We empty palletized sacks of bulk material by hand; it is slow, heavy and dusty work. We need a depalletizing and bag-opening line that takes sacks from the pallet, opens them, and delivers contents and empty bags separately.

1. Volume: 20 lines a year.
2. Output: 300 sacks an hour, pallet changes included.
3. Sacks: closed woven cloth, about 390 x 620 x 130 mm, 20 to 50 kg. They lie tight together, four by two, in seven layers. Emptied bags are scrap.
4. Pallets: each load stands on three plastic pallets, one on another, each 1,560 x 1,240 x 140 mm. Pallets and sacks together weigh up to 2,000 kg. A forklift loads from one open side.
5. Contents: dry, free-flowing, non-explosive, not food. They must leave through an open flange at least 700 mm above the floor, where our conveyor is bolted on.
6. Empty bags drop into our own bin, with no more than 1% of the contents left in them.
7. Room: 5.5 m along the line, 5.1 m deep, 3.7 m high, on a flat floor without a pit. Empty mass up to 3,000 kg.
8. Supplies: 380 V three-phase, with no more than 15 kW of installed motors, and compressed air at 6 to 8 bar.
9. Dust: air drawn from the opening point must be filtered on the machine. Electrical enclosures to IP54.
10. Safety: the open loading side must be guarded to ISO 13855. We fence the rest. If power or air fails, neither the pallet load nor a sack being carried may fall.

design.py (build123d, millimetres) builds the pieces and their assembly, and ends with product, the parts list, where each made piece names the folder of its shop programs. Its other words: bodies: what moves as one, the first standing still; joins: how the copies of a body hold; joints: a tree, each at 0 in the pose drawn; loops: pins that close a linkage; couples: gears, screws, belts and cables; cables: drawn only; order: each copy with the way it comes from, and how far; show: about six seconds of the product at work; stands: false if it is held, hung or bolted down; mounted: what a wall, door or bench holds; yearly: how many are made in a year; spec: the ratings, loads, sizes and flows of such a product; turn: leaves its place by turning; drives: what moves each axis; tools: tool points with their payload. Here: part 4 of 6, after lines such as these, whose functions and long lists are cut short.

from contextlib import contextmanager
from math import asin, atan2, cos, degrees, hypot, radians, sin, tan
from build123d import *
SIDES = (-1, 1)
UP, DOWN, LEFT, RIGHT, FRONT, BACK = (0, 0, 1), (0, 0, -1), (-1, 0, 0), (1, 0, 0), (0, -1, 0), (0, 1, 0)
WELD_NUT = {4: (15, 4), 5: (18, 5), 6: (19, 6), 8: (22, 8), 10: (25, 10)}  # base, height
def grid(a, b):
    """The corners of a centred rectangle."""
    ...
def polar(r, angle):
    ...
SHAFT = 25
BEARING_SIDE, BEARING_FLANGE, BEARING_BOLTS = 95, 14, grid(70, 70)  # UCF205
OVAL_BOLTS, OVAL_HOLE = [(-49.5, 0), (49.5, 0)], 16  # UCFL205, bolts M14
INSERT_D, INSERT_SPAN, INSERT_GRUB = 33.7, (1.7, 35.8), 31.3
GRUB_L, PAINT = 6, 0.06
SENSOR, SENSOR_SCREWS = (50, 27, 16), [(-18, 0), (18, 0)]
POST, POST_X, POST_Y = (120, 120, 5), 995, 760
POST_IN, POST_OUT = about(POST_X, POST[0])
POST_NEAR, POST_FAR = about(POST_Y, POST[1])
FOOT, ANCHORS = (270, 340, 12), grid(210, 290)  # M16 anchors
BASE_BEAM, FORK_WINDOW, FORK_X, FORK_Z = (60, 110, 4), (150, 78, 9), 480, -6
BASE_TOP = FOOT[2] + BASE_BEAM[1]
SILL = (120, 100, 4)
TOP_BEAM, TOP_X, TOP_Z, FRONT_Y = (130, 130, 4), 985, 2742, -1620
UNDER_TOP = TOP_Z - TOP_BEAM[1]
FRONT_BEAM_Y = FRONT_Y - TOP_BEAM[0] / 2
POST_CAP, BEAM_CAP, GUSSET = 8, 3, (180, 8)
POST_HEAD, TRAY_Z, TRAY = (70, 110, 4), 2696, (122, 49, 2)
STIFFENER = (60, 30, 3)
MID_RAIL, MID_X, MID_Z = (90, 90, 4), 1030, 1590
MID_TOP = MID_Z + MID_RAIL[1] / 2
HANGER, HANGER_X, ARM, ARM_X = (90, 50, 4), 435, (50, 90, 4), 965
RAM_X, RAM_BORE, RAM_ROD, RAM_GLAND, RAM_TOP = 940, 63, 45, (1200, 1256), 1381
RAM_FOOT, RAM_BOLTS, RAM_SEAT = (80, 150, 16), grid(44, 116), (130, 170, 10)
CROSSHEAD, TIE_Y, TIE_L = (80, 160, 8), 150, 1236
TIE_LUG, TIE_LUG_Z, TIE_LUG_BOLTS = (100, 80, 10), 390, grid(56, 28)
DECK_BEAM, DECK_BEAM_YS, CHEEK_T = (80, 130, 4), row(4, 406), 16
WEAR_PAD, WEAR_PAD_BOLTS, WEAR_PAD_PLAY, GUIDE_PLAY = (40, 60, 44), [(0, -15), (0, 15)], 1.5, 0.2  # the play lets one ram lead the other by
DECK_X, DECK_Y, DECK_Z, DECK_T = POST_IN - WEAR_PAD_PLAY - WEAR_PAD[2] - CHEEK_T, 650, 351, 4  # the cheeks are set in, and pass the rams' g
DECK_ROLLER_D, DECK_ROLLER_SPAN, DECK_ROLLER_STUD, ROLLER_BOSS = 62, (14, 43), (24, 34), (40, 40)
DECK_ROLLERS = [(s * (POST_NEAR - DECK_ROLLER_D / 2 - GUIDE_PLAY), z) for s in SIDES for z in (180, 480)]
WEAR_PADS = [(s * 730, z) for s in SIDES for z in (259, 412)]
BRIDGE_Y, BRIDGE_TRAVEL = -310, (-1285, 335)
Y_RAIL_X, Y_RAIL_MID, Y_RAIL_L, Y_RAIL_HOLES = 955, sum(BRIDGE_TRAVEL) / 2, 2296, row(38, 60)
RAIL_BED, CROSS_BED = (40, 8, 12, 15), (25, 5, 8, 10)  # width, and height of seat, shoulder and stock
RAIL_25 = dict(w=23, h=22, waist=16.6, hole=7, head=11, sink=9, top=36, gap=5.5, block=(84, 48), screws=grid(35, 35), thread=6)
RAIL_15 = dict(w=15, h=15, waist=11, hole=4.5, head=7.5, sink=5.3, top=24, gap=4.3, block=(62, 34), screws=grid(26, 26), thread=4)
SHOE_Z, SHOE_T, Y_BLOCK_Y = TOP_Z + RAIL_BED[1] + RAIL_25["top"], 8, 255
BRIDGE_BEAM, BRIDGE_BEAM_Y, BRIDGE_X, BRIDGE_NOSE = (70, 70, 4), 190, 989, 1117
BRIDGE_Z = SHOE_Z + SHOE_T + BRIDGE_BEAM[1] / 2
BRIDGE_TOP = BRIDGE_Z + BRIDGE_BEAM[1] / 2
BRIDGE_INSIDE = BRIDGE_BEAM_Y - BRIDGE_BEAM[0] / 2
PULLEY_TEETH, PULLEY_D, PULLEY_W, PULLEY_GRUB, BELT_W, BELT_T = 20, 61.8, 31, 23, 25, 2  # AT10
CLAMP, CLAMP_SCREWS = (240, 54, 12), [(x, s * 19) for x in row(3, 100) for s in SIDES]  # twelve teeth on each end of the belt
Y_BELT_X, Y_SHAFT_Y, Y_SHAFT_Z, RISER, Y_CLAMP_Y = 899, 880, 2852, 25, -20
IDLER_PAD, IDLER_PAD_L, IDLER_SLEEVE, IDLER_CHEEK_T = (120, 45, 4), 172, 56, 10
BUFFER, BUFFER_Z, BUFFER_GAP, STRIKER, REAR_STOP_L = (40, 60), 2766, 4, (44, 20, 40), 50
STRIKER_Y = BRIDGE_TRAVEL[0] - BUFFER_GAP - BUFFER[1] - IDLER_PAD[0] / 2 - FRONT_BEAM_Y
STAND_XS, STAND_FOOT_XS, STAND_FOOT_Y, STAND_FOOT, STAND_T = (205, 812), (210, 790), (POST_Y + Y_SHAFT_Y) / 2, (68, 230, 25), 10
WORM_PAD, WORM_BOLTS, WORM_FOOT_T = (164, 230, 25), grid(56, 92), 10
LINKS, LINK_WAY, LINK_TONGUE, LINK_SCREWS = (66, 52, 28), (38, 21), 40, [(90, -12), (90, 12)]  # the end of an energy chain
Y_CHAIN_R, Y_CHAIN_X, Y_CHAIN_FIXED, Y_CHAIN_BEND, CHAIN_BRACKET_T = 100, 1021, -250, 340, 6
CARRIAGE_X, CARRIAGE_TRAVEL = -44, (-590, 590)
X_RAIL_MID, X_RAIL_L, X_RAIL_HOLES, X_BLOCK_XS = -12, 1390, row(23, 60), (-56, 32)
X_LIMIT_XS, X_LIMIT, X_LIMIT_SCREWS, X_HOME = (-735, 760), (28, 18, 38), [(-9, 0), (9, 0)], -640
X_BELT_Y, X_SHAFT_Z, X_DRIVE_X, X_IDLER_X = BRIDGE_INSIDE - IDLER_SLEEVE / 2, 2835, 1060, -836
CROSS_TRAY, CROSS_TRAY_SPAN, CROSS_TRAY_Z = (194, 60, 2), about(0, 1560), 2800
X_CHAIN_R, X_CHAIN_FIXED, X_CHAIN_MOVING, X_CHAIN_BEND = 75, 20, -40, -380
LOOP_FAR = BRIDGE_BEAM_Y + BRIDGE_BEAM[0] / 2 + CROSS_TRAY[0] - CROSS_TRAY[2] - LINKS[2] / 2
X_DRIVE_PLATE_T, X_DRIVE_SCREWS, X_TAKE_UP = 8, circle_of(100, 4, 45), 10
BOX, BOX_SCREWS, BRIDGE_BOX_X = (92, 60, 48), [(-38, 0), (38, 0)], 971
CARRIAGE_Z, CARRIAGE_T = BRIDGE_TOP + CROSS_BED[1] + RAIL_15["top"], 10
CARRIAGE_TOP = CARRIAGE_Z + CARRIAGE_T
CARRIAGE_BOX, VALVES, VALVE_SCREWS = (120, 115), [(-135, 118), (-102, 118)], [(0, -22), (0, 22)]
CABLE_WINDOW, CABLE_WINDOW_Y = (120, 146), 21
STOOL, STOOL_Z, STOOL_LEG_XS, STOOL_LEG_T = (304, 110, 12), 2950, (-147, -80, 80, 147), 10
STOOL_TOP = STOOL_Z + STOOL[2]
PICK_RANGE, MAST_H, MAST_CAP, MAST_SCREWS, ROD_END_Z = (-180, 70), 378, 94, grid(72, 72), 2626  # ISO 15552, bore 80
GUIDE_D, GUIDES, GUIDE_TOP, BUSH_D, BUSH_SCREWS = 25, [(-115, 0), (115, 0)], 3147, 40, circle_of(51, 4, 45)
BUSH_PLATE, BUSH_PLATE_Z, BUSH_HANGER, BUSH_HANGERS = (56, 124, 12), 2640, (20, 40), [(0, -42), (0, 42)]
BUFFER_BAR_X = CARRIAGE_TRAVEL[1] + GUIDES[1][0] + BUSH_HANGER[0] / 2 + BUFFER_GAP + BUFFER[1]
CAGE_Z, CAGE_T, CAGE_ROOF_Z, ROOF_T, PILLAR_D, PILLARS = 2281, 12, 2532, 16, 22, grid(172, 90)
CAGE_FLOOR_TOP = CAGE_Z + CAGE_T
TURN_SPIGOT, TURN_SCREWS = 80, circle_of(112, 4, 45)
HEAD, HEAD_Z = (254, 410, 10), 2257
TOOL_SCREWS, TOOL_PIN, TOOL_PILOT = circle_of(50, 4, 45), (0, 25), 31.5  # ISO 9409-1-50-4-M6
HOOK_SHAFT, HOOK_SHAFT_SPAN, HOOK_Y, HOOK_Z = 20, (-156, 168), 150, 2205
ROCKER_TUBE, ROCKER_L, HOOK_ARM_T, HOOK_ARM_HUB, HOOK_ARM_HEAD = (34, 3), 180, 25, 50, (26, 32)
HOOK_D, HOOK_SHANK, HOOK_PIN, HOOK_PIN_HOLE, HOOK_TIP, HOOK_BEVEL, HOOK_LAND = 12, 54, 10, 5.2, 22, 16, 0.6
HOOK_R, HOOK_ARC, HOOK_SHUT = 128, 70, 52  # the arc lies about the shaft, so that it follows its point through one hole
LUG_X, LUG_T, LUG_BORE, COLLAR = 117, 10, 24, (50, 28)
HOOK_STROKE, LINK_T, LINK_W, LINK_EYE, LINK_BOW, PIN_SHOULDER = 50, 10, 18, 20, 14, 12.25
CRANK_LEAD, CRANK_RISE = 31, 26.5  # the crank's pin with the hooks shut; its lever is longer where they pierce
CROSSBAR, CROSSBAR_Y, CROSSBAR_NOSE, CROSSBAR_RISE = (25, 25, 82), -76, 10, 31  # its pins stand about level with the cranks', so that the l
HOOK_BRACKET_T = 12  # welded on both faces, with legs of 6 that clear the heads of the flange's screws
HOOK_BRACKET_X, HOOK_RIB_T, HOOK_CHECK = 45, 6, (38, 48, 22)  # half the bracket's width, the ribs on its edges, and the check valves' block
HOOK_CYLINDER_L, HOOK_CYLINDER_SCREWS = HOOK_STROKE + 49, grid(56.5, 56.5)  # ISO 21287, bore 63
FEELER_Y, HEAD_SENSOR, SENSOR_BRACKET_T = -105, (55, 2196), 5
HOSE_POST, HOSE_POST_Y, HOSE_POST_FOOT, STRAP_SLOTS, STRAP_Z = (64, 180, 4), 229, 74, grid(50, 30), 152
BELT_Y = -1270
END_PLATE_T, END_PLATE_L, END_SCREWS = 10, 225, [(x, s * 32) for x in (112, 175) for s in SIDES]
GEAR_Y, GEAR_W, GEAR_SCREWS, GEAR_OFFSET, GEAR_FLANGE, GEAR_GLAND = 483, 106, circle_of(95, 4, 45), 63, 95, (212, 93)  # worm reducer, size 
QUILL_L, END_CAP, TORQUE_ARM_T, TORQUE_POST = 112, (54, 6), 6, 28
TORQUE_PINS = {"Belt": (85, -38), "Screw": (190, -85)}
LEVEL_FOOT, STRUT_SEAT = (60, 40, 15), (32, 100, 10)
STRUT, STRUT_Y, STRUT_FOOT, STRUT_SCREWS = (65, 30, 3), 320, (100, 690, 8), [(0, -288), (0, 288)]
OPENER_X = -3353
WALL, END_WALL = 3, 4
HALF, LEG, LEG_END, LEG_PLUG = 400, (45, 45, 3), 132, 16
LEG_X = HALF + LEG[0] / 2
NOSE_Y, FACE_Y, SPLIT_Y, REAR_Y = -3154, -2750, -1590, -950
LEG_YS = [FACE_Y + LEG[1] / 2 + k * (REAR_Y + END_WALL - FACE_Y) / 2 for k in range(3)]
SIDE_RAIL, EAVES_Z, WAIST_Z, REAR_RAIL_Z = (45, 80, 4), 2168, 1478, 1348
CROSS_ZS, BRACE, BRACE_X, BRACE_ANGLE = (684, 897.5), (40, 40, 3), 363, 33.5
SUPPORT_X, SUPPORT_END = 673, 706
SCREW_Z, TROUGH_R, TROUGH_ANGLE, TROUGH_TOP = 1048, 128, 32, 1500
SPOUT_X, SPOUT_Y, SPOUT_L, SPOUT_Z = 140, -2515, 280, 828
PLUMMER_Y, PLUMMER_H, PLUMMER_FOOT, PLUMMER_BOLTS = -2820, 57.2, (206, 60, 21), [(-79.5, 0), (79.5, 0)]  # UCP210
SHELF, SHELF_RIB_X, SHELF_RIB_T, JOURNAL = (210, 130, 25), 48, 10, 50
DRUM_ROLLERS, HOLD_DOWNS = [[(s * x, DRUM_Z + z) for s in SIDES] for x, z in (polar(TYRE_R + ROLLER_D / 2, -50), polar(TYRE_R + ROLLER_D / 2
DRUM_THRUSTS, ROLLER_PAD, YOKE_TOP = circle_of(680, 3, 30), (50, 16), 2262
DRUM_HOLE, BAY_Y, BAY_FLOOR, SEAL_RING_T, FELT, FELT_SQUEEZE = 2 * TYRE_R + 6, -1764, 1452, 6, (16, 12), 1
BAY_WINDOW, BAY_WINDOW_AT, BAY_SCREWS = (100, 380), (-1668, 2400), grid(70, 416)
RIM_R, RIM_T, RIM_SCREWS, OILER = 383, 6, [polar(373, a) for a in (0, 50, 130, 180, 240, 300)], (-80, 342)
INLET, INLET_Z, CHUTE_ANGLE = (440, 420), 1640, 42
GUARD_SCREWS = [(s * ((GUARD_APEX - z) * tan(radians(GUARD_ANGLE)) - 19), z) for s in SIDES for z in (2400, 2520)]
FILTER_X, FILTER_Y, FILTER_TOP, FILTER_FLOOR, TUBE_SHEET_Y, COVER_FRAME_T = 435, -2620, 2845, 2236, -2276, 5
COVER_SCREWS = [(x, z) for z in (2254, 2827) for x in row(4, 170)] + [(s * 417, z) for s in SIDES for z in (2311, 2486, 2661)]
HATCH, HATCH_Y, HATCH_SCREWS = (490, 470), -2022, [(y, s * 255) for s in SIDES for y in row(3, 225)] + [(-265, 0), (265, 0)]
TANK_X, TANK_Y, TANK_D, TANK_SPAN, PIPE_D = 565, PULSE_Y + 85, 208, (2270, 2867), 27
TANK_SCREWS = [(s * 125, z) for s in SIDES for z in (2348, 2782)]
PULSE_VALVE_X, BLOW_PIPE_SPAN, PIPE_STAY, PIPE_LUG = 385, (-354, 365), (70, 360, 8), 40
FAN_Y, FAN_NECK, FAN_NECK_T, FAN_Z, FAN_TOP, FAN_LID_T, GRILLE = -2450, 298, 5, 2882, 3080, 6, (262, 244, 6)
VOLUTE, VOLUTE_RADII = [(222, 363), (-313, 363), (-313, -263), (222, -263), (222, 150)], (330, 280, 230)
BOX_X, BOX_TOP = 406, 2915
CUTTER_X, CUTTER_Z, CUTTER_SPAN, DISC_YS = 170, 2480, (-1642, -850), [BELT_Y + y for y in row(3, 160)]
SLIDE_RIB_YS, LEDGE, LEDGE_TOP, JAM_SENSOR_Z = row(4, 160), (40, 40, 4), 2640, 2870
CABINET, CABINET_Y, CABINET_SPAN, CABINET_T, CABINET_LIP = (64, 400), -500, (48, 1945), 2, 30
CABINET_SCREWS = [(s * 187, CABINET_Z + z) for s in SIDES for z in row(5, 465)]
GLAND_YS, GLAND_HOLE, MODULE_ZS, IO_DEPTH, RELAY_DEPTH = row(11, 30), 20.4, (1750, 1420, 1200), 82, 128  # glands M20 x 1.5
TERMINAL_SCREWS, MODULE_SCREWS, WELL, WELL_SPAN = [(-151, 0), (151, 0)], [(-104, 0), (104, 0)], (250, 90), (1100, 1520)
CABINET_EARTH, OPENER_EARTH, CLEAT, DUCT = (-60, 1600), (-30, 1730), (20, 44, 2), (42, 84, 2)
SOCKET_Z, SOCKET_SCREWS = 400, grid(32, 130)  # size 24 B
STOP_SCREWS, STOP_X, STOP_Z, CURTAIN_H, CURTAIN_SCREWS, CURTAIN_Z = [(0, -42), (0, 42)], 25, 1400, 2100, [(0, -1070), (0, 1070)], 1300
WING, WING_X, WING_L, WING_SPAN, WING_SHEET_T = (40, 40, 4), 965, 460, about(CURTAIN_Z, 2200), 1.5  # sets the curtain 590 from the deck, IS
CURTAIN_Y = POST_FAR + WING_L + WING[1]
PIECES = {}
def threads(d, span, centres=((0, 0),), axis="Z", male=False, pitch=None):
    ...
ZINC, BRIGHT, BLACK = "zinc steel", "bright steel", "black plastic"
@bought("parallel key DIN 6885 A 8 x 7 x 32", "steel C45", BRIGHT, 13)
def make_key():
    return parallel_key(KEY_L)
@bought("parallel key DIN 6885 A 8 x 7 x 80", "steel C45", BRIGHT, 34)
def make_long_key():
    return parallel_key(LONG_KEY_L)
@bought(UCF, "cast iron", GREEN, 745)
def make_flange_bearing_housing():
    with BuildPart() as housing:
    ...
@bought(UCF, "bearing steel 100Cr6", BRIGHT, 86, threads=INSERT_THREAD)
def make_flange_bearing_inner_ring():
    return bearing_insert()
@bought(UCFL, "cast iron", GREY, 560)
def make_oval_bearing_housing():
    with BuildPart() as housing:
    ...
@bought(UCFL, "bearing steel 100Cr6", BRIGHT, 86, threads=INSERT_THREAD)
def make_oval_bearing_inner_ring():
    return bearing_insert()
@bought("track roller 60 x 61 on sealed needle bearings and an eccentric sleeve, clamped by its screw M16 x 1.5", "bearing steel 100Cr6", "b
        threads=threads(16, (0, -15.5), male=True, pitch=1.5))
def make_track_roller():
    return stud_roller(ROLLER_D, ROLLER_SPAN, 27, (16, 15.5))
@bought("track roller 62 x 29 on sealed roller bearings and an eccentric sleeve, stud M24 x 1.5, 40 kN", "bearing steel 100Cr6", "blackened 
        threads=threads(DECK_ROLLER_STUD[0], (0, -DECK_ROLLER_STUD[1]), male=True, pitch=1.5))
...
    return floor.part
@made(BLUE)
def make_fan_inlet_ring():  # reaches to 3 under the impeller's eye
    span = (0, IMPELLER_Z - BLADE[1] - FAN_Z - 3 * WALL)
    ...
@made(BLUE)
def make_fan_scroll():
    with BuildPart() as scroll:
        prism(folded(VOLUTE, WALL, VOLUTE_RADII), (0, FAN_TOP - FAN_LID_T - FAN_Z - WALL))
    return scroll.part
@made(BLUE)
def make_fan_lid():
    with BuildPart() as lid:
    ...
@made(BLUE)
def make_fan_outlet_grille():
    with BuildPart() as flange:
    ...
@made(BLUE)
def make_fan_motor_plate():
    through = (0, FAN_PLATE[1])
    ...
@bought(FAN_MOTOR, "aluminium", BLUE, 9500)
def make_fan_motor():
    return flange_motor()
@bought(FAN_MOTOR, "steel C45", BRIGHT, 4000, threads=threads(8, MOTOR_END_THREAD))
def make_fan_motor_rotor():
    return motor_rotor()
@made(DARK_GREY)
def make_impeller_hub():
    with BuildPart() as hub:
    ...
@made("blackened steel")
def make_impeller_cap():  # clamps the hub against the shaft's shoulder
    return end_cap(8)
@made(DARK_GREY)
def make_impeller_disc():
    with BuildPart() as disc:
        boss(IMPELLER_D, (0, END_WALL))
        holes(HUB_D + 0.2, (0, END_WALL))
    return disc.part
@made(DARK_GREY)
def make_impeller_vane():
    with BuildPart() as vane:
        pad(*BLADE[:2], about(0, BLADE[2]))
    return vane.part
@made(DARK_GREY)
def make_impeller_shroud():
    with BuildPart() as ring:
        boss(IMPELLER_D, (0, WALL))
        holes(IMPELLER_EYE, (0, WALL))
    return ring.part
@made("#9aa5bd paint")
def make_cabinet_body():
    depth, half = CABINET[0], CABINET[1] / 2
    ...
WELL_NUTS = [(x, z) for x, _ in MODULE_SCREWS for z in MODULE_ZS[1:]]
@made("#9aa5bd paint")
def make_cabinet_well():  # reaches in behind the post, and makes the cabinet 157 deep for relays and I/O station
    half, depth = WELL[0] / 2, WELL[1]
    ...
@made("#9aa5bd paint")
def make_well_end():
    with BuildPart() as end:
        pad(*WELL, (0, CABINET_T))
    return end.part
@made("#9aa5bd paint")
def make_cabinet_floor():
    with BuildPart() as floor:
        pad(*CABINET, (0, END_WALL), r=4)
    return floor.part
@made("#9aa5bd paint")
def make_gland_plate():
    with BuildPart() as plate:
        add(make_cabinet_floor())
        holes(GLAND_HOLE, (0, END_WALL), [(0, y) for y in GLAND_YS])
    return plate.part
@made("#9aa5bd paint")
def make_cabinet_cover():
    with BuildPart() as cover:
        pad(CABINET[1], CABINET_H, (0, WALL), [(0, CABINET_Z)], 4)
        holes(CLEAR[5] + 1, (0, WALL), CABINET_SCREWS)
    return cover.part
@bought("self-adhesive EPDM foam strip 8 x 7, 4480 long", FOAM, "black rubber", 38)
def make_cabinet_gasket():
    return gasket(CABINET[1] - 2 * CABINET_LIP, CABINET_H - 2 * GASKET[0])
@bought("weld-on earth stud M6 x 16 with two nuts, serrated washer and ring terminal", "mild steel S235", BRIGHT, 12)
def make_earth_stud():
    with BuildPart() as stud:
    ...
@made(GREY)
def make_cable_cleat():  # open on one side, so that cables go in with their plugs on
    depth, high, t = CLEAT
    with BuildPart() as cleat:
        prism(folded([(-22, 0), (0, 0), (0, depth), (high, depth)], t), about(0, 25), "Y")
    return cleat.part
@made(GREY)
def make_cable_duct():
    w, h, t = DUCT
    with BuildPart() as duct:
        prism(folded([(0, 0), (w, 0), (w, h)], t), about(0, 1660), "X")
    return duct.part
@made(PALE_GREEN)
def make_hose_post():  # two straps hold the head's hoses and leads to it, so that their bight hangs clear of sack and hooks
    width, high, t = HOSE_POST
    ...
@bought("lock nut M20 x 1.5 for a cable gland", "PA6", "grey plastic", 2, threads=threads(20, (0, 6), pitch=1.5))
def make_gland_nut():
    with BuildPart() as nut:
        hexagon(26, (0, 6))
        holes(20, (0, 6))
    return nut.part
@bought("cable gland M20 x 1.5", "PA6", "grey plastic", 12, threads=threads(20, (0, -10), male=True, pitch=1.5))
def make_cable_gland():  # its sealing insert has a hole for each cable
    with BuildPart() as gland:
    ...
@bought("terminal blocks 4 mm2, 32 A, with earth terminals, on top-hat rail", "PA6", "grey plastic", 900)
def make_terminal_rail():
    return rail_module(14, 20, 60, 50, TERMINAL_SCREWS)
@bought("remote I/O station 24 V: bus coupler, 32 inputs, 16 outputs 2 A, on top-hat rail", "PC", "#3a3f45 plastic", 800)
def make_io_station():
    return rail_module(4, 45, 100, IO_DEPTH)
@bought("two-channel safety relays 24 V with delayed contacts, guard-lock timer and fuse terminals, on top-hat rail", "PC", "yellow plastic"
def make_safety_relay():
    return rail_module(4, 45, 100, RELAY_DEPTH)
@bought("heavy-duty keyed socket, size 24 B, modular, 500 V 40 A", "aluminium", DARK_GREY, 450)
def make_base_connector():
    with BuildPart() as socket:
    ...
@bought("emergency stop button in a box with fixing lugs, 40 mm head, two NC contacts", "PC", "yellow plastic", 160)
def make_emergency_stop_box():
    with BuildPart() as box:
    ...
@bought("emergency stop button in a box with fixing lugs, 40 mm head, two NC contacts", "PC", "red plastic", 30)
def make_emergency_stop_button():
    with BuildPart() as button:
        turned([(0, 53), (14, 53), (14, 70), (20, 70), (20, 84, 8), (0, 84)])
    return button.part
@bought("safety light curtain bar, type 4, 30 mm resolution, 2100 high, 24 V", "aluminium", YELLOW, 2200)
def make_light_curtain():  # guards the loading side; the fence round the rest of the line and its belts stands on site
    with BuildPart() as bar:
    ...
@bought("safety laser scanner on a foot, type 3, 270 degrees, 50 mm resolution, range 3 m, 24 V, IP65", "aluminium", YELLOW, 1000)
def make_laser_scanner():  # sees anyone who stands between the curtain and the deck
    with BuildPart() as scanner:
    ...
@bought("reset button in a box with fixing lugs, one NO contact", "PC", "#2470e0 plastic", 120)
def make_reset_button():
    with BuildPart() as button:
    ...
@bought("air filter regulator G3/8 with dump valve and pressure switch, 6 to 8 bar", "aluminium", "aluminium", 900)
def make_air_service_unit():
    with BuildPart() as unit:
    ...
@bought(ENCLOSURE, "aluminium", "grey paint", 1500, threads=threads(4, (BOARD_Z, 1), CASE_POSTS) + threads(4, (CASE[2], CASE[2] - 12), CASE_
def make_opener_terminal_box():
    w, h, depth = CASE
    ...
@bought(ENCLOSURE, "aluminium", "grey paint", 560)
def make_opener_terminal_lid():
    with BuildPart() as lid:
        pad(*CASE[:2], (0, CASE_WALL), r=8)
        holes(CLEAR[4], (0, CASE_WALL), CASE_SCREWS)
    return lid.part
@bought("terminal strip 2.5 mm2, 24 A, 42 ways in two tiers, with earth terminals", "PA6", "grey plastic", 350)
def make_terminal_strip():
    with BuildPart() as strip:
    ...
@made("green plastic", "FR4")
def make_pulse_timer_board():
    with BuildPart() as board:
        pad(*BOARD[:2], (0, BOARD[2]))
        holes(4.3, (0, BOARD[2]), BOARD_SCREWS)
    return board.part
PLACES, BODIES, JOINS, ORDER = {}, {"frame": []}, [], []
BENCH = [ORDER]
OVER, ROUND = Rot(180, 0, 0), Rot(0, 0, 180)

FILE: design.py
STANDARDS = {"Hex bolt": "ISO4017", "Cap screw": "ISO4762", "Button screw": "ISO7380", "Set screw": "ISO4026", "Nut": "ISO4032", "Lock nut": "ISO7040"}


def at(x=0, y=0, z=0, up=UP, along=None):
    """A place whose Z points along up; on a wall its Y points upward."""
    return Plane((x, y, z), along or (RIGHT if abs(up[2]) == 1 else (-up[1], up[0], 0)), up).location


def both(place):
    """A place, and its twin half a turn about Z."""
    return [ROUND * place, place]


def spread(places, points, z=0, turn=Location()):
    return [place * Pos(x, y, z) * turn for place in places for x, y in points]


def heading(place, local=UP):
    return tuple(round(v, 5) + 0.0 for v in (place * Pos(local)).position - place.position)


def put(name, body, places, way=None, travel=150, path=None, also=None, in_place=None):
    """Sets copies in their places. They come from way, or along their own Z; also: the other parts of a bought unit, with their bodies."""
    parts, steps, first = {name: body, **(also or {})}, {}, []
    for place in places if isinstance(places, list) else [places]:
        for piece, owner in parts.items():
            PLACES.setdefault(piece, []).append(place)
            copy = f"{piece}-{len(PLACES[piece])}"
            BODIES.setdefault(owner, []).append(copy)
            steps.setdefault(way or (UP if path else heading(place)), []).append(copy)
        first.append(f"{name}-{len(PLACES[name])}")
    for comes, copies in steps.items():
        BENCH[-1].append({"put": copies, **({"in_place": in_place} if in_place else {"path": path} if path else {"from": comes, "travel": travel})})
    return first


@contextmanager
def group(name, way=UP, travel=300, path=None):
    """What is put inside is built aside, and then goes in as one."""
    BENCH.append([])
    yield
    steps = BENCH.pop()
    BENCH[-1] += [{"group": name, "steps": steps}, {"put": ["@" + name], **({"path": path} if path else {"from": way, "travel": travel})}]

def fasten(name, body, places, points=((0, 0),), z=0, turn=Location(), clear=2, then=None):
    """Screws or nuts, fitted with medium thread lock, which come along their axes; then: the rest of their way, where they are shut in."""
    kind, _, size = name.rpartition(" ")
    PIECES[name] = {"bought": f"{STANDARDS[kind]} {size}"}
    seats, travel = spread(places if isinstance(places, list) else [places], points, z, turn), int(size.partition("x")[2] or 25) + clear
    return put(name, body, seats, travel=travel, path=then and [tuple(travel * v for v in heading(seats[0])), *then])


def grub(body, places, z, shaft=SHAFT, then=None):  # a bearing's inner ring has two, M10 in the pillow block; one M6 is drawn
    fasten("Set screw M6x6", body, places, [(0, shaft / 2 + GRUB_L)], z, Rot(-90, 0, 0), 24, then)


def weld(these, those, how="weld"):
    """Each of these to each of those. All welds are MAG fillets or tacks."""
    JOINS.extend([a, b, how] for a in these for b in those)


def weld_in_turn(these, those, how="weld"):
    """These, in equal runs, to one of those after the other."""
    JOINS.extend([a, those[k * len(those) // len(these)], how] for k, a in enumerate(these))


def flange_bearings(body, places, travel=150, path=None):
    put("Flange bearing housing", "frame", places, None, travel, path, {"Flange bearing inner ring": body})
    fasten("Hex bolt M10x25", "frame", places, BEARING_BOLTS, BEARING_FLANGE, clear=30, then=path and path[1:])
    grub(body, places, INSERT_GRUB, then=path)


def sensors(body, places, path=None, name="Sensor"):
    put(name, body, places, path=path)
    fasten("Cap screw M4x20", body, places, SENSOR_SCREWS, SENSOR[2])


def strut_seats(x, top, arms):
    weld_in_turn(put("Strut seat", "frame", spread([at(x, BELT_Y, top)], STRUT_SCREWS, -STRUT_SEAT[2])), arms)


def weld_nuts(d, sheet, place, points, z=0, turn=Location()):
    """Nuts on a sheet that is too thin to tap."""
    base, high = WELD_NUT[d]
    PIECES[f"Weld nut M{d}"] = {"bought": f"round-base weld nut M{d} x {high}, base {base}", "material": "mild steel S235", "finish": BRIGHT,
                                "grams": round(base ** 2 * high / 450, 1), "threads": threads(d, (0, high))}
    weld(sheet, put(f"Weld nut M{d}", "frame", spread([place], points, z, turn), travel=30))


def cleats(member, places):
    weld(member, put("Cable cleat", "frame", places, travel=40))


def erect_frame():
    corners = grid(2 * POST_X, 2 * POST_Y)
    front, rear = corners[::2], corners[1::2]
    feet = put("Foot plate", "frame", [at(x, y) for x, y in front + rear])
    posts = put("Front post", "frame", [at(x, y) for x, y in front]) + put("Rear post", "frame", [at(x, y) for x, y in rear])
    weld_in_turn(posts, feet)
    for k, s in enumerate(SIDES):
        weld(put("Base beam", "frame", at(0, s * (POST_FAR + BASE_BEAM[0] / 2), BASE_TOP - BASE_BEAM[1] / 2), (0, s, 0)), posts[2 * k:2 * k + 2] + feet[2 * k:2 * k + 2])
    sills = put("Sill", "frame", both(at(POST_X, 0, FOOT[2] + SILL[1] / 2)))
    weld_in_turn(put("Ram seat", "frame", both(at(RAM_X, 0, BASE_TOP - RAM_SEAT[2]))), sills)
    weld(put("Ram seat", "frame", POWER_PACK_AT * Pos(0, 0, -RAM_SEAT[2])), sills[:1])
    ties = put("Side tie", "frame", both(SIDE_TIE_AT))
    for k in (0, 1):
        weld([sills[k], ties[k]], posts[k::2])
    weld_in_turn(put("Sensor stalk", "frame", LAYER_SENSORS_AT, UP), ties)
    weld_in_turn(put("Limit stalk", "frame", LIFT_LIMITS_AT), [sills[0], ties[0]])
    weld(put("Pallet stalk", "frame", PALLET_EYES_AT[0]), posts[:1])
    for s, post in zip(SIDES, posts[2:]):
        wing = put("Wing arm", "frame", [at(s * WING_X, POST_FAR, z) for z in (WING_SPAN[0] + WING[1] / 2, MID_Z, WING_SPAN[1] - WING[1] / 2)], BACK)
        upright = put("Wing post", "frame", at(s * WING_X, CURTAIN_Y - WING[1] / 2), BACK)
        weld(wing, [post, *upright])
        weld(put("Wing sheet", "frame", at(s * (WING_X - WING[0] / 2), POST_FAR + WING_L / 2 + WING[1] / 4, CURTAIN_Z, (-s, 0, 0))), wing + upright)
    rear_rail = put("Rear middle rail", "frame", at(0, -POST_Y, MID_Z), FRONT)
    weld(rear_rail, posts[:2] + put("Cable duct", "frame", at(0, MID_RAIL[0] / 2 - POST_Y, MID_Z - 37), BACK))
    arms = put("Overhang arm", "frame", [at(s * ARM_X, 0, MID_Z) for s in SIDES], FRONT)
    weld_in_turn(arms, posts[:2])
    strut_seats(*TAIL_STRUT, arms[:1])
    front_rail = put("Front middle rail", "frame", at(0, FRONT_Y - MID_RAIL[0] / 2, MID_Z), FRONT)
    weld(front_rail, arms)
    hangers = put("Hanger", "frame", [at(s * HANGER_X, FRONT_Y - HANGER[1] / 2, MID_TOP) for s in SIDES])
    weld(hangers, front_rail)
    bearers = put("Bearer", "frame", [at(s * HANGER_X, 0, MID_TOP + HANGER[1] / 2) for s in SIDES])
    weld(bearers, rear_rail)
    weld_in_turn(bearers, hangers)
    caps = put("Post cap", "frame", [at(x, y, UNDER_TOP - POST_CAP) for x, y in front + rear])
    weld_in_turn(caps, posts)
    middle = TOP_Z - TOP_BEAM[1] / 2
    cross = put("Top cross beam", "frame", [at(0, y, middle) for y in (FRONT_BEAM_Y, POST_Y)])
    weld(cross[:1], hangers)
    weld(cross[1:], caps[2:])
    ends = put("Beam cap", "frame", [at(s * (TOP_X - BEAM_CAP), y, middle, (s, 0, 0)) for y in (FRONT_BEAM_Y, POST_Y) for s in SIDES])
    weld_in_turn(ends, cross)
    sides = put("Top side beam", "frame", [at(s * (TOP_X - TOP_BEAM[0] / 2), 0, middle) for s in SIDES])
    weld(sides, cross)
    cleats(sides[:1], [at(-TOP_X, y, TOP_Z - CLEAT[1], LEFT, UP) for y in (-200, 200, 550)])
    cleats(cross[1:], [at(x, POST_Y + TOP_BEAM[0] / 2, TOP_Z - CLEAT[1], BACK, UP) for x in (-700, -300)])
    cleats(posts[1:2], [at(POST_X + 6, -POST_NEAR, z, BACK) for z in (1950, 2350)])
    weld_in_turn(sides, caps[:2])
    heads = put("Post head", "frame", [at(s * (TOP_X + POST_HEAD[0] / 2), j * POST_Y, UNDER_TOP) for j in SIDES for s in SIDES])
    weld_in_turn(heads, caps)
    weld_in_turn(heads, sides + ends[2:])
    gussets = put("Gusset", "frame", [at(s * POST_IN, POST_Y + j * 40, UNDER_TOP, (0, s, 0)) for s in SIDES for j in SIDES], DOWN, 300)
    weld_in_turn(gussets, posts[2:])
    weld(gussets, cross[1:])
    knees = put("Gusset", "frame", [at(s * ARM_X, -POST_FAR, UNDER_TOP, LEFT) for s in SIDES], DOWN, 300)
    weld_in_turn(knees, posts[:2])
    weld_in_turn(knees, sides)
    for s, name, post in zip(SIDES, ("Left stiffener", "Right stiffener"), posts):
        weld(put(name, "frame", at(s * (POST_OUT - STIFFENER[0] / 2), -POST_FAR - STIFFENER[1] / 2, BASE_TOP), FRONT), [post, "Base beam-1"])
    weld(put("Chain tray", "frame", at(0, 0, TRAY_Z)), heads[1::2])
    weld_in_turn(put("Rail bed", "frame", [at(s * Y_RAIL_X, Y_RAIL_MID, TOP_Z, along=BACK) for s in SIDES]), sides)
    pads = put("Idler pad", "frame", [at(s * Y_BELT_X, FRONT_BEAM_Y, TOP_Z + IDLER_PAD[1] / 2) for s in SIDES])
    weld(pads, cross[:1])
    weld(put("Rear stop", "frame", [at(s * Y_BELT_X, 2 * Y_RAIL_MID - FRONT_BEAM_Y, TOP_Z + IDLER_PAD[1] / 2, along=LEFT) for s in SIDES]), cross[1:])
    weld(put("Limit stalk", "frame", Y_HOME_AT), sides[1:])
    weld_in_turn(put("Idler cheek", "frame", [place * Pos(0, 0, s * (IDLER_SLEEVE + IDLER_CHEEK_T) / 2) for place in Y_IDLERS_AT for s in SIDES], UP), pads)
    stand_feet = put("Stand foot", "frame", [at(s * x, STAND_FOOT_Y, TOP_Z) for x in STAND_FOOT_XS for s in SIDES])
    weld(stand_feet + put("Worm pad", "frame", at(0, STAND_FOOT_Y, TOP_Z)), cross[1:])
    weld_in_turn(put("Bearing stand", "frame", STANDS_AT, UP), stand_feet)
    with group("cabinet", LEFT):
        cabinet = put("Cabinet body", "frame", CABINET_AT)
        weld_nuts(5, cabinet, CABINET_AT, CABINET_SCREWS, CABINET[0])
        weld_nuts(5, cabinet, CABINET_AT, [(x, MODULE_ZS[0]) for x, _ in TERMINAL_SCREWS], 0, OVER)
        well = put("Cabinet well", "frame", CABINET_AT, RIGHT)
        well_ends = put("Well end", "frame", [at(WELL[1] / 2 - POST_OUT, CABINET_Y, z, (0, 0, s), BACK) for s, z in zip(SIDES, WELL_SPAN)])
        weld(well + well_ends, cabinet)
        weld(well_ends, well)
        weld_nuts(5, well, CABINET_AT, WELL_NUTS, -WELL[1], OVER)
        weld_nuts(4, cabinet, SOCKET_AT, SOCKET_SCREWS, -CABINET_T, OVER)
        weld(put("Earth stud", "frame", CABINET_AT * Pos(*CABINET_EARTH, CABINET_T)), cabinet)
    weld(cabinet, [sills[0], ties[0]])
    weld(put("Cabinet floor", "frame", at(CABINET_X, CABINET_Y, CABINET_SPAN[0] - END_WALL), LEFT) + put("Gland plate", "frame", at(CABINET_X, CABINET_Y, CABINET_SPAN[1])), cabinet)


def erect_lift():
    rams = both(at(RAM_X, 0, BASE_TOP))
    cheeks = both(at(DECK_X, up=RIGHT))
    with group("deck", BACK, 1700):
        beams = put("Deck beam", "deck", [at(0, y, DECK_Z - DECK_T - DECK_BEAM[1] / 2) for y in DECK_BEAM_YS])
        sides = put("Deck cheek", "deck", cheeks)
        plate = put("Deck plate", "deck", at(0, 0, DECK_Z - DECK_T), travel=200)
        weld(sides + plate, beams)
        weld_in_turn(put("Roller boss", "deck", spread(cheeks, DECK_ROLLERS, CHEEK_T)), sides)
        put("Wear pad", "deck", spread(cheeks, WEAR_PADS, CHEEK_T))
        fasten("Hex bolt M10x40", "deck", spread(cheeks, WEAR_PADS), WEAR_PAD_BOLTS, 0, OVER)
    for place in spread(cheeks, DECK_ROLLERS, CHEEK_T + ROLLER_BOSS[1]):
        out = heading(place)[0]
        put("Deck roller", "deck", place, path=[(36 * out, 0, 0), (0, -place.position.Y, 0), (400 * out, 0, 0)])
    for s, ram in zip(SIDES, rams):
        put("Lift cylinder barrel", "frame", ram, (s, 0, 0), 300, also={"Lift cylinder rod": "deck"})
    fasten("Hex bolt M8x25", "frame", rams, RAM_BOLTS, RAM_FOOT[2])
    hangs = [(0, s * TIE_Y) for s in SIDES]
    heads = both(at(RAM_X))
    for head, side in zip(heads, ("left", "right")):
        with group(f"{side} yoke", path=[(0, 0, 150), (-head.position.X / 2, 0, 0)]):
            put("Crosshead", "deck", head * Pos(0, 0, RAM_TOP + CROSSHEAD[1] / 2))
            put("Deck tie", "deck", spread([head], hangs, RAM_TOP + CROSSHEAD[1] + 22), DOWN, 200)
            fasten("Lock nut M16", "deck", head, hangs, RAM_TOP + CROSSHEAD[1])
            put("Tie lug", "deck", spread([head * Pos(DECK_X + CHEEK_T + TIE_LUG[0] / 2 - RAM_X, 0)], hangs, TIE_LUG_Z), DOWN)
            fasten("Lock nut M16", "deck", head, hangs, TIE_LUG_Z - TIE_LUG[1] / 2, OVER)
    fasten("Cap screw M16x35", "deck", heads, z=RAM_TOP + CROSSHEAD[2], clear=300)
    for cheek in cheeks:
        fasten("Hex bolt M10x30", "deck", cheek, [(s * TIE_Y + y, TIE_LUG_Z + z) for s in SIDES for y, z in TIE_LUG_BOLTS], 0, OVER, then=[(0, 0, 200), (0, 1600, 0)])
    put("Power pack", "frame", POWER_PACK_AT, LEFT, 300)
    fasten("Hex bolt M8x25", "frame", POWER_PACK_AT, RAM_BOLTS, RAM_FOOT[2])


def idler(owner, body, place):
    put("Idler bearing", owner, place, UP, also={"Idler pulley": body})


def belt_clamps(body, places, path=None):
    put("Belt clamp", body, places, travel=20, path=path)
    fasten("Cap screw M6x25", body, places, CLAMP_SCREWS, CLAMP[2], clear=400)


def energy_chain(name, body, place, tray=0):
    """Bolts one end of a chain to its driver, or through a tray of that thickness."""
    put(f"{name} energy chain", body, place, UP)
    fasten("Hex bolt M6x12", body, place, LINK_SCREWS, LINK_FLOOR)
    if tray:
        fasten("Nut M6", body, place, LINK_SCREWS, -tray, OVER)


def erect_bridge():
    bed = TOP_Z + RAIL_BED[1]
    rails = [at(s * Y_RAIL_X, Y_RAIL_MID, bed, along=BACK) for s in SIDES]
    for x, y in grid(2 * Y_BELT_X, 2 * (Y_RAIL_MID - FRONT_BEAM_Y) - IDLER_PAD[0]):
        buffer = at(x, Y_RAIL_MID + y, BUFFER_Z, BACK if y < 0 else FRONT)
        put("Buffer", "frame", buffer, path=[heading(buffer, (0, 0, 15)), (0, 0, 200)])
        fasten("Nut M8", "frame", buffer, z=-IDLER_PAD[2], turn=OVER, then=[(x / 6, 0, 0)])
    put("Bridge rail", "frame", rails)
    fasten("Cap screw M6x20", "frame", rails, [(x, 0) for x in Y_RAIL_HOLES], RAIL_25["h"] - RAIL_25["sink"])
    blocks = [at(s * Y_RAIL_X, BRIDGE_Y + j * Y_BLOCK_Y, bed, along=BACK) for j in SIDES for s in SIDES]
    for pair in (blocks[:2], blocks[2:]):
        put("Bridge block", "bridge", pair, BACK, 1550)
    anchors = [at(s * Y_BELT_X, BRIDGE_Y + Y_CLAMP_Y, SHOE_Z + SHOE_T, along=BACK) for s in SIDES]
    bars = [at(s * BUFFER_BAR_X, BRIDGE_Y, X_SHAFT_Z, (-s, 0, 0)) for s in SIDES]
    with group("bridge"):
        shoes = put("Bridge shoe", "bridge", [Pos(0, BRIDGE_Y) * place for place in both(at(Y_RAIL_X, 0, SHOE_Z))])
        beams = put("Front bridge beam", "bridge", at(0, BRIDGE_Y - BRIDGE_BEAM_Y, BRIDGE_Z)) + put("Rear bridge beam", "bridge", at(0, BRIDGE_Y + BRIDGE_BEAM_Y, BRIDGE_Z))
        weld(beams, shoes)
        weld_in_turn(put("Striker", "bridge", spread([at(0, BRIDGE_Y, SHOE_Z)], grid(2 * Y_BELT_X, 2 * STRIKER_Y - STRIKER[1])), DOWN), shoes)
        weld(put("Buffer bar", "bridge", bars, UP), beams)
        weld_in_turn(put("Cross bed", "bridge", [at(X_RAIL_MID, BRIDGE_Y + s * BRIDGE_BEAM_Y, BRIDGE_TOP) for s in SIDES]), beams)
        weld(put("Bridge chain driver", "bridge", at(Y_CHAIN_X, BRIDGE_Y + BRIDGE_BEAM_Y)), beams[1:])
        weld(put("Idler boss", "bridge", at(X_IDLER_X, BRIDGE_Y + BRIDGE_BEAM_Y, X_SHAFT_Z, BACK)), beams[1:])
        weld_in_turn(put("Belt anchor", "bridge", anchors), shoes)
        weld(put("Drive plate", "bridge", X_DRIVE_AT, UP) + put("Cross tray", "bridge", at(0, BRIDGE_Y + BRIDGE_BEAM_Y + BRIDGE_BEAM[0] / 2, CROSS_TRAY_Z)), beams[1:])
        put("Buffer", "bridge", spread(bars, [p[::-1] for p in BUSH_HANGERS]))
    fasten("Cap screw M6x16", "bridge", blocks, RAIL_25["screws"], RAIL_25["top"] + SHOE_T)
    shaft = at(0, Y_SHAFT_Y, Y_SHAFT_Z, RIGHT)
    seats = [place * Pos(0, 0, STAND_T) for place in STANDS_AT]
    pulleys = [at(s * Y_BELT_X, Y_SHAFT_Y, Y_SHAFT_Z, (-s, 0, 0), BACK) for s in SIDES]
    with group("bridge drive"):
        put("Torque shaft", "torque shaft", shaft)
        put("Key", "torque shaft", shaft, BACK)
        put("Bridge gearmotor", "frame", shaft, travel=1000, also={"Bridge gearmotor output": "torque shaft"})
        for pair in (seats[:2], seats[2:]):
            put("Oval bearing housing", "frame", pair, travel=750, also={"Oval bearing inner ring": "torque shaft"})
        put("Key", "torque shaft", [shaft * Pos(0, 0, z) for z in TORQUE_SHAFT_KEYS[::2]], BACK)
        for s, pulley in zip(SIDES, pulleys):
            put("Bridge pulley", "torque shaft", pulley, (s, 0, 0))
        grub("torque shaft", pulleys, PULLEY_GRUB)
        grub("torque shaft", seats, INSERT_GRUB)
    fasten("Hex bolt M14x40", "frame", seats, OVAL_BOLTS, BEARING_FLANGE)
    fasten("Nut M14", "frame", STANDS_AT, OVAL_BOLTS, 0, OVER)
    fasten("Hex bolt M8x20", "frame", at(0, Y_SHAFT_Y, TOP_Z + WORM_PAD[2]), WORM_BOLTS, WORM_FOOT_T)
    fork = IDLER_SLEEVE / 2 + IDLER_CHEEK_T
    for body, place in zip(("left idler", "right idler"), Y_IDLERS_AT):
        idler("frame", body, place)
    fasten("Hex bolt M12x90", "frame", Y_IDLERS_AT, z=fork)
    fasten("Nut M12", "frame", Y_IDLERS_AT, z=-fork, turn=OVER)
    put("Bridge belt", "frame", Y_IDLERS_AT, in_place="threaded")
    belt_clamps("bridge", [place * Pos(0, 0, RISER) for place in anchors])
    sensors("frame", Y_HOME_AT)


def erect_carriage():
    beams = [BRIDGE_Y + s * BRIDGE_BEAM_Y for s in SIDES]
    rails = [at(X_RAIL_MID, y, BRIDGE_TOP + CROSS_BED[1]) for y in beams]
    put("Cross rail", "bridge", rails)
    fasten("Cap screw M4x16", "bridge", rails, [(x, 0) for x in X_RAIL_HOLES], RAIL_15["h"] - RAIL_15["sink"])
    blocks = [at(CARRIAGE_X + x, y, BRIDGE_TOP + CROSS_BED[1]) for x in X_BLOCK_XS for y in beams]
    for pair, x in zip((blocks[:2], blocks[2:]), X_BLOCK_XS):
        put("Carriage block", "carriage", pair, path=[(X_RAIL_MID + X_RAIL_L / 2 + 35 - CARRIAGE_X - x, 0, 0), (0, 0, 250)])
    limits = [at(x, beams[0], BRIDGE_TOP) for x in X_LIMIT_XS]
    put("Limit switch", "bridge", limits)
    fasten("Cap screw M4x12", "bridge", limits, X_LIMIT_SCREWS, 8)
    energy_chain("Carriage", "bridge", at(X_CHAIN_FIXED, BRIDGE_Y + LOOP_FAR + LINKS[2] / 2, X_CHAIN_Z, FRONT), CROSS_TRAY[2])
    energy_chain("Bridge", "frame", at(Y_CHAIN_X, Y_CHAIN_FIXED, TRAY_Z + TRAY[2], along=FRONT), TRAY[2])
    energy_chain("Bridge", "bridge", at(Y_CHAIN_X, beams[1] + LINK_SCREWS[0][0], Y_CHAIN_HIGH - LINKS[2] / 2, along=FRONT))
    sensors("bridge", at(X_HOME, BRIDGE_Y - BRIDGE_INSIDE, BRIDGE_Z + 15, BACK))
    put("Carriage gearmotor", "bridge", X_DRIVE_AT, BACK, also={"Carriage gearmotor output": "carriage pulley"})
    fasten("Cap screw M6x16", "bridge", X_DRIVE_AT, X_DRIVE_SCREWS, X_DRIVE_PLATE_T)
    pulley = X_DRIVE_AT * Pos(0, 0, IDLER_SLEEVE / 2)
    put("Carriage pulley", "carriage pulley", pulley)
    grub("carriage pulley", pulley, PULLEY_GRUB, 20)
    idler("bridge", "carriage idler", X_IDLER_AT)
    fasten("Hex bolt M12x140", "bridge", X_IDLER_AT, z=IDLER_SLEEVE / 2)
    fasten("Nut M12", "bridge", X_IDLER_AT, z=-IDLER_SLEEVE / 2 - BRIDGE_BEAM[0], turn=OVER)
    put("Carriage belt", "bridge", X_IDLER_AT, in_place="threaded")
    deck = MAST_AT * Pos(0, 0, CARRIAGE_TOP)
    anchor = MAST_AT * at(0, X_BELT_Y, CARRIAGE_Z, DOWN)
    top, lower = MAST_AT * Pos(0, 0, STOOL_TOP), spread([MAST_AT], GUIDES, BUSH_PLATE_Z)
    bushes = spread([top], GUIDES) + [place * OVER for place in lower]
    driver = MAST_AT * at(X_CHAIN_MOVING, X_DRIVER_Y + CHAIN_BRACKET_T, X_CHAIN_Z, BACK, RIGHT)
    with group("carriage", travel=500):
        plate = put("Carriage plate", "carriage", MAST_AT * Pos(0, 0, CARRIAGE_Z))
        weld(put("Belt anchor", "carriage", anchor) + put("Carriage chain driver", "carriage", driver), plate)
        weld(put("Bush hanger", "carriage", spread(lower, BUSH_HANGERS, BUSH_PLATE[2]), DOWN), plate)
        weld(put("Cable cleat", "carriage", MAST_AT * at(-19, CABLE_WINDOW_Y + CABLE_WINDOW[1] / 2, CARRIAGE_Z + CARRIAGE_T / 2, FRONT), UP), plate)  # the head's hoses hang from it
        legs = put("Stool leg", "carriage", [MAST_AT * at(x, 0, (CARRIAGE_TOP + STOOL_Z) / 2, RIGHT) for x in STOOL_LEG_XS], UP)
        weld(legs, plate + put("Stool top", "carriage", MAST_AT * Pos(0, 0, STOOL_Z)))
        energy_chain("Carriage", "carriage", driver)
        put("Bush plate", "carriage", lower, DOWN)
        fasten("Cap screw M10x30", "carriage", lower, BUSH_HANGERS, 0, OVER)
        put("Guide bush", "carriage", bushes)
        fasten("Cap screw M5x16", "carriage", bushes, BUSH_SCREWS, 8)
        put("Pick cylinder barrel", "carriage", top, travel=400, also={"Pick cylinder rod": "cage"})
        fasten("Cap screw M10x25", "carriage", top, MAST_SCREWS, -STOOL[2], OVER)
        put("Solenoid valve", "carriage", spread([deck], VALVES))
        fasten("Cap screw M4x40", "carriage", spread([deck], VALVES), VALVE_SCREWS, 32)
        box = spread([deck], [CARRIAGE_BOX], 0, Rot(0, 0, 90))
        put("Carriage junction box", "carriage", box)
        fasten("Cap screw M4x12", "carriage", box, BOX_SCREWS, 8)
    fasten("Cap screw M4x16", "carriage", blocks, RAIL_15["screws"], RAIL_15["top"] + CARRIAGE_T)
    belt_clamps("carriage", [anchor * Pos(0, 0, RISER)], [(0, 0, -15), (300, 0, 0), (0, -70, 0), (0, 0, -400)])
    box = at(BRIDGE_BOX_X, beams[0], BRIDGE_TOP)
    put("Bridge junction box", "bridge", box)
    fasten("Cap screw M4x12", "bridge", box, BOX_SCREWS, 8)
    floor, roof = MAST_AT * Pos(0, 0, CAGE_FLOOR_TOP), MAST_AT * Pos(0, 0, CAGE_ROOF_Z)
    with group("cage", DOWN, 600):
        put("Cage floor", "cage", MAST_AT * Pos(0, 0, CAGE_Z))
        put("Turn reducer", "cage", floor, also={"Turn servo motor": "cage", "Tool flange": "head"})
        fasten("Cap screw M6x20", "cage", floor, TURN_SCREWS, 8)
        put("Cage pillar", "cage", spread([floor], PILLARS), travel=300)
        put("Guide rod", "cage", spread([floor], GUIDES), travel=300)
        fasten("Cap screw M10x25", "cage", floor, PILLARS + GUIDES, -CAGE_T, OVER)
        put("Cage roof", "cage", roof, travel=700)
        fasten("Cap screw M10x30", "cage", roof, PILLARS, ROOF_T)
        put("Floating joint", "cage", roof)


def erect_head():
    plate, axis = MAST_AT * Pos(0, 0, HEAD_Z), MAST_AT * Pos(0, 0, HOOK_Z)
    lugs = [axis * at(s * LUG_X, j * HOOK_Y, 0, (s, 0, 0)) for j in SIDES for s in SIDES]
    with group("head", DOWN):
        head = put("Head plate", "head", plate)
        eyes = put("Shaft lug", "head", lugs, DOWN)
        weld(eyes + put("Cylinder bracket", "head", axis * at(up=FRONT), DOWN) + put("Sensor bracket", "head", plate * at(0, 10 - HEAD[1] / 2, 0, FRONT), DOWN), head)
        weld(put("Hose post", "head", plate * Pos(0, HOSE_POST_Y, HEAD[2])), head)
        weld(put("Bracket rib", "head", [axis * at(s * (HOOK_BRACKET_X + HOOK_RIB_T / 2), up=RIGHT) for s in SIDES], DOWN), head + ["Cylinder bracket-1"])
        for lug, eye in zip(lugs, eyes):
            weld(put("Hook bush", "head", lug, heading(lug, DOWN), 40), [eye], "press")
        weld(put("Dowel pin", "head", spread([plate], [TOOL_PIN])), head, "press")  # oiled, and pressed down to the anvil: flush with the plate's underside
    fasten("Cap screw M6x20", "head", plate, TOOL_SCREWS, 0, OVER, clear=200)  # from below the bracket's ribs
    face = axis * at(0, HOOK_BRACKET_T / 2, 0, FRONT)
    put("Hook cylinder body", "head", face, BACK, 260, also={"Hook cylinder rod": "hook rod"})
    fasten("Hex bolt M8x25", "head", face, HOOK_CYLINDER_SCREWS, HOOK_BRACKET_T)  # low heads, which the links clear with the hooks open
    put("Crossbar", "hook rod", axis * Pos(0, CROSSBAR_Y), DOWN)
    fasten("Hex bolt M10x40", "hook rod", axis * at(0, CROSSBAR_Y - CROSSBAR_NOSE, 0, FRONT))
    inner, outer = CROSSBAR[0] / 2, CROSSBAR[0] / 2 + PIN_SHOULDER
    for s, end in zip(SIDES, ("front", "rear")):
        body, shaft = f"{end} hooks", axis * Pos(0, s * HOOK_Y)
        throw, (down, out) = (0, -CRANK_LEAD, -s * CRANK_RISE), polar(1, HOOK_SHUT)
        arms = [shaft * at(j * HOOK_X, up=(s, 0, 0), along=(0, s * out, -down)) for j in SIDES]
        with group(f"{end} rocker", DOWN):
            tube = put("Rocker tube", body, shaft * at(up=RIGHT))
            weld(put("Crank", body, shaft * at(s * outer, 0, 0, (s, 0, 0), throw)), tube)
            for j in SIDES:
                weld(put("Hook arm", body, arms[j > 0], (j, 0, 0)), tube)
            put(f"{end.capitalize()} link", f"{end} link", axis * at(s * (inner + outer) / 2 + LINK_T / 2, CROSSBAR_Y, -s * CROSSBAR_RISE, LEFT, tuple(link_way(s))), (0, 0, -s))
            put("Link pin", body, shaft * at(s * outer, *throw[1:], (-s, 0, 0)), travel=30)
        put("Hook shaft", body, shaft * at(up=RIGHT), travel=330)
        put("Link pin", "hook rod", axis * at(s * inner, CROSSBAR_Y, -s * CROSSBAR_RISE, (s, 0, 0)))
        collars = [shaft * at(j * (LUG_X + LUG_T + 0.5), 0, 0, (j, 0, 0)) for j in SIDES]
        put("Shaft collar", body, collars)
        grub(body, collars, COLLAR[1] / 2, HOOK_SHAFT)
        grub(body, [arm * ROUND for arm in arms], 0, HOOK_SHAFT)
        for j, arm in zip(SIDES, arms):
            put("Hook", body, arm * at(HOOK_R, HOOK_SHANK, 0, BACK, LEFT), heading(arm, FRONT), 80)
            fasten("Cap screw M5x25", body, arm * at(HOOK_R, HOOK_SHANK - HOOK_PIN, up=(0, 0, j * s)), z=HOOK_ARM_T / 2)
    put("Feeler switch", "head", plate * Pos(0, FEELER_Y), DOWN)
    sensors("head", MAST_AT * at(HEAD_SENSOR[0], 5 - HEAD[1] / 2, HEAD_SENSOR[1], FRONT), name="Head sensor")


def drive_plate(kind, name, body, place, side):
    """The bearing plate under a gearmotor, with the post that takes its torque."""
    x, y = TORQUE_PINS[kind]
    with group(f"{body} drive plate", heading(place), 250):
        weld(put(name, "frame", place), put("Torque post", "frame", place * Pos(x, side * y, END_PLATE_T)))


def worm_drive(kind, body, line, side):
    """Hangs a gearmotor on the shaft that lies along the Z of line, at that end."""
    out = line if side > 0 else line * OVER
    middle = line * Pos(0, 0, side * GEAR_Y)
    pin = [(TORQUE_PINS[kind][0], side * TORQUE_PINS[kind][1])]
    put("Long key", body, out * Pos(0, 0, GEAR_Y), heading(out, RIGHT), 30)
    with group(f"{body} drive", heading(out)):
        put(f"{kind} reducer", "frame", middle, also={f"{kind} motor": "frame", f"{kind} reducer output": body})
        put(f"{kind} torque arm", "frame", middle * Pos(0, 0, -side * (GEAR_W + TORQUE_ARM_T) / 2 - TORQUE_ARM_T / 2), heading(out, DOWN))
        fasten("Hex bolt M8x20", "frame", out, GEAR_SCREWS, GEAR_Y - GEAR_W / 2 - TORQUE_ARM_T, OVER)
    fasten("Hex bolt M10x20", "frame", out, pin, GEAR_Y - GEAR_W / 2)
    end = out * Pos(0, 0, GEAR_Y + QUILL_L / 2)
    put("Shaft end cap", body, end)
    fasten("Hex bolt M10x20", body, end, z=END_CAP[1])


def opener(x=0, y=0, z=0, up=UP, along=None):
    return at(OPENER_X + x, y, z, up, along)


def leaning(s, x, y, z, angle):
    """The place of a strut that rises toward the opener's middle."""
    run, rise = polar(1, angle)
    return opener(s * x, y, z, (-s * run, 0, rise), (s * rise, 0, run))

def weld_opener():
    stations = [(s * LEG_X, y) for s in SIDES for y in LEG_YS]
    plugs = put("Leg plug", "frame", [opener(x, y, LEG_END) for x, y in stations])
    legs = put("Leg", "frame", [opener(x, y, LEG_END + LEG_PLUG) for x, y in stations])
    weld_in_turn(legs, plugs)
    low, high = (put("Stand rung", "frame", [opener(0, y, z) for y in LEG_YS], FRONT, 100) for z in CROSS_ZS)
    for k in range(3):
        weld([low[k], high[k]], legs[k::3])
    for k in (1, 2):
        weld(put("Stand brace", "frame", [leaning(s, BRACE_X, LEG_YS[k], CROSS_ZS[0] + LEG[1] / 2, BRACE_ANGLE) for s in SIDES], FRONT, 100), [low[k], high[k]])
    waist = put("Waist rail", "frame", [opener(s * LEG_X, (a + b) / 2, WAIST_Z) for s in SIDES for a, b in zip(LEG_YS, LEG_YS[1:])])
    for rail, k in zip(waist, (0, 1, 3, 4)):
        weld([rail], legs[k:k + 2])
    eaves = put("Eaves rail", "frame", [opener(s * LEG_X, NOSE_Y, EAVES_Z - SIDE_RAIL[1] / 2) for s in SIDES])
    weld_in_turn(legs, eaves)
    weld_in_turn(put("Tapped bar", "frame", [opener(s * LEG_X, NOSE_Y, EAVES_Z - SIDE_RAIL[2]) for s in SIDES], FRONT, 300), eaves)
    cleats(eaves[1:], [opener(HALF + LEG[0], y, EAVES_Z - 49, RIGHT, UP) for y in (-1100, -1500, -1900, -2300, -2750)])
    cleats(waist[2:3], [opener(HALF + LEG[0], y, WAIST_Z - 9, RIGHT, UP) for y in (-1950, -2550)])
    arms = put("Support arm", "frame", [opener(SUPPORT_X, BELT_Y + y, WAIST_Z) for _, y in STRUT_SCREWS], RIGHT)
    weld(arms, waist[3:])
    strut_seats(*HEAD_STRUT, arms)
    trough = put("Trough", "frame", opener(), travel=1300)
    weld(trough, waist + high[:2])
    with group("spout", DOWN):
        flange = put("Spout flange", "frame", opener(0, SPOUT_Y, SPOUT_Z))
        spout = put("Spout side", "frame", [opener(0, SPOUT_Y) * turn for turn in both(at())])
        cheeks = put("Spout cheek", "frame", [opener(0, SPOUT_Y + s * (SPOUT_L / 2 - 5), 0, (0, s, 0)) for s in SIDES])
        weld(cheeks, spout)
        weld(spout + cheeks, flange)
    weld(spout + cheeks, trough)
    sides = put("Side wall", "frame", [opener(s * (HALF - WALL / 2), (FACE_Y + REAR_Y) / 2, (TROUGH_TOP + EAVES_Z - 20) / 2, RIGHT) for s in SIDES], UP, 700)
    weld(sides, trough)
    weld_in_turn(sides, eaves)
    weld_in_turn(legs[:2] + legs[3:5], sides)
    bulkheads = put("Front bulkhead", "frame", opener(0, FILTER_SPAN[0], along=LEFT), travel=750) + put("Rear bulkhead", "frame", opener(0, BAY_Y), travel=750)
    weld(bulkheads, sides + trough)
    face, middle, back = (opener(0, y, 0, FRONT) for y in (FACE_Y, SPLIT_Y, REAR_Y + END_WALL))
    with group("front wall", FRONT, 450):
        front = put("Front wall", "frame", face)
        weld_nuts(6, front, face, on_drum(RIM_SCREWS), 0, OVER)
    with group("partition", UP, 1500):
        partition = put("Partition", "frame", middle)
        weld_nuts(10, partition, middle, on_drum(DRUM_THRUSTS), 0, OVER)
        slope = opener(0, SPLIT_Y - END_WALL, INLET_Z) * Rot(CHUTE_ANGLE, 0, 0)
        chute = put("Chute", "frame", slope, heading(slope, BACK))
    weld(partition, sides + chute + trough)  # the trough's free edges are drawn in to partition and bulkheads, and welded
    with group("rear wall", BACK):
        rear = put("Rear wall", "frame", back)
        for d, points in REAR_NUTS.items():
            weld_nuts(d, rear, back, points, END_WALL)
        weld(put("Earth stud", "frame", back * Pos(*OPENER_EARTH) * OVER), rear)
    weld(front + rear, trough + sides + eaves)
    weld(chute, rear)
    weld(put("End rail", "frame", opener(0, LEG_YS[2], REAR_RAIL_Z), BACK), legs[2::3] + rear)
    weld_in_turn(put("Roller pad", "frame", spread(DRUM_WALLS_AT, DRUM_ROLLERS), travel=40), front + partition)
    weld_in_turn(bulkheads, front + partition)
    weld(put("Cutter pad", "frame", opener(0, SPLIT_Y - END_WALL, CUTTER_Z, FRONT)), partition)
    box = put("Cutter box side", "frame", [opener(s * BOX_X, BELT_Y, 0, (s, 0, 0)) for s in SIDES])
    weld(box, partition + rear)
    weld_in_turn(box, eaves)
    for s, side in zip(SIDES, box):
        weld(put("Slide ledge", "frame", opener(s * (BOX_X - LEDGE[0] / 2), 0, LEDGE_TOP - LEDGE[1] / 2), travel=350), [side, *partition, *rear])
    with group("gable"):
        gable = put("Gable", "frame", face)
        weld_nuts(6, gable, face, GUARD_SCREWS, 0, OVER)
    weld(gable, front)
    weld_in_turn(put("Roller yoke", "frame", DRUM_WALLS_AT, travel=40), gable + partition)
    shelf_z = SCREW_Z - PLUMMER_H - SHELF[2]
    ribs = put("Shelf rib", "frame", [opener(s * SHELF_RIB_X, FACE_Y, shelf_z, LEFT) for s in SIDES], FRONT)
    weld(ribs, front + high[:1])
    weld(put("Bearing shelf", "frame", opener(0, SHELF_Y, shelf_z), FRONT), ribs + front)
    left = put("Filter side", "frame", opener(-FILTER_X, up=RIGHT), LEFT)
    weld_nuts(5, left, HATCH_AT, HATCH_SCREWS)
    weld_nuts(5, left, BAY_COVERS_AT[0], BAY_SCREWS, -WALL, OVER)
    with group("tube sheet", UP, 700):
        sheet = put("Tube sheet", "frame", opener())
        weld_nuts(6, sheet, opener(0, TUBE_SHEET_Y, 0, FRONT), CARTRIDGE_NUTS, END_WALL)
        weld(put("Blow pipe stay", "frame", opener(BLOW_PIPE_SPAN[0], up=RIGHT), FRONT), sheet)
    with group("tank side", RIGHT):
        right = put("Filter tank side", "frame", opener(FILTER_X - WALL, up=RIGHT))
        weld_nuts(6, right, opener(FILTER_X - WALL, TANK_Y, 0, LEFT), TANK_SCREWS)
        weld_nuts(5, right, BAY_COVERS_AT[1], BAY_SCREWS, -WALL, OVER)
    walls = left + right
    weld_in_turn(walls, eaves)
    with group("cover frame", UP, 800):
        frame = put("Cover frame", "frame", opener(0, FILTER_SPAN[0], 0, FRONT))
        weld_nuts(5, frame, COVER_AT, COVER_SCREWS)
    roof = put("Filter roof", "frame", opener(0, 0, FILTER_TOP - WALL))
    weld(walls + roof, partition + sheet + frame + bulkheads[1:])
    weld(walls, roof)
    weld(sheet + bulkheads[:1], frame)
    with group("fan casing"):
        neck = put("Fan neck", "frame", opener(0, FAN_Y, FILTER_TOP))
        floor = put("Fan floor", "frame", opener(0, FAN_Y, FAN_Z))
        weld(put("Fan inlet ring", "frame", opener(0, FAN_Y, FAN_Z + WALL)), floor)
        scroll = put("Fan scroll", "frame", opener(0, FAN_Y, FAN_Z + WALL))
        lid = put("Fan lid", "frame", opener(0, FAN_Y, FAN_TOP - FAN_LID_T))
        weld(floor, neck + scroll)
        weld(lid, scroll)
        weld(put("Fan outlet grille", "frame", opener(VOLUTE[0][0], FAN_Y + (VOLUTE[0][1] + VOLUTE[-1][1]) / 2, (FAN_Z + FAN_TOP) / 2, RIGHT)), floor + scroll + lid)
    weld(neck, roof)
    put("Levelling foot", "frame", [opener(x, y) for x, y in stations], DOWN)
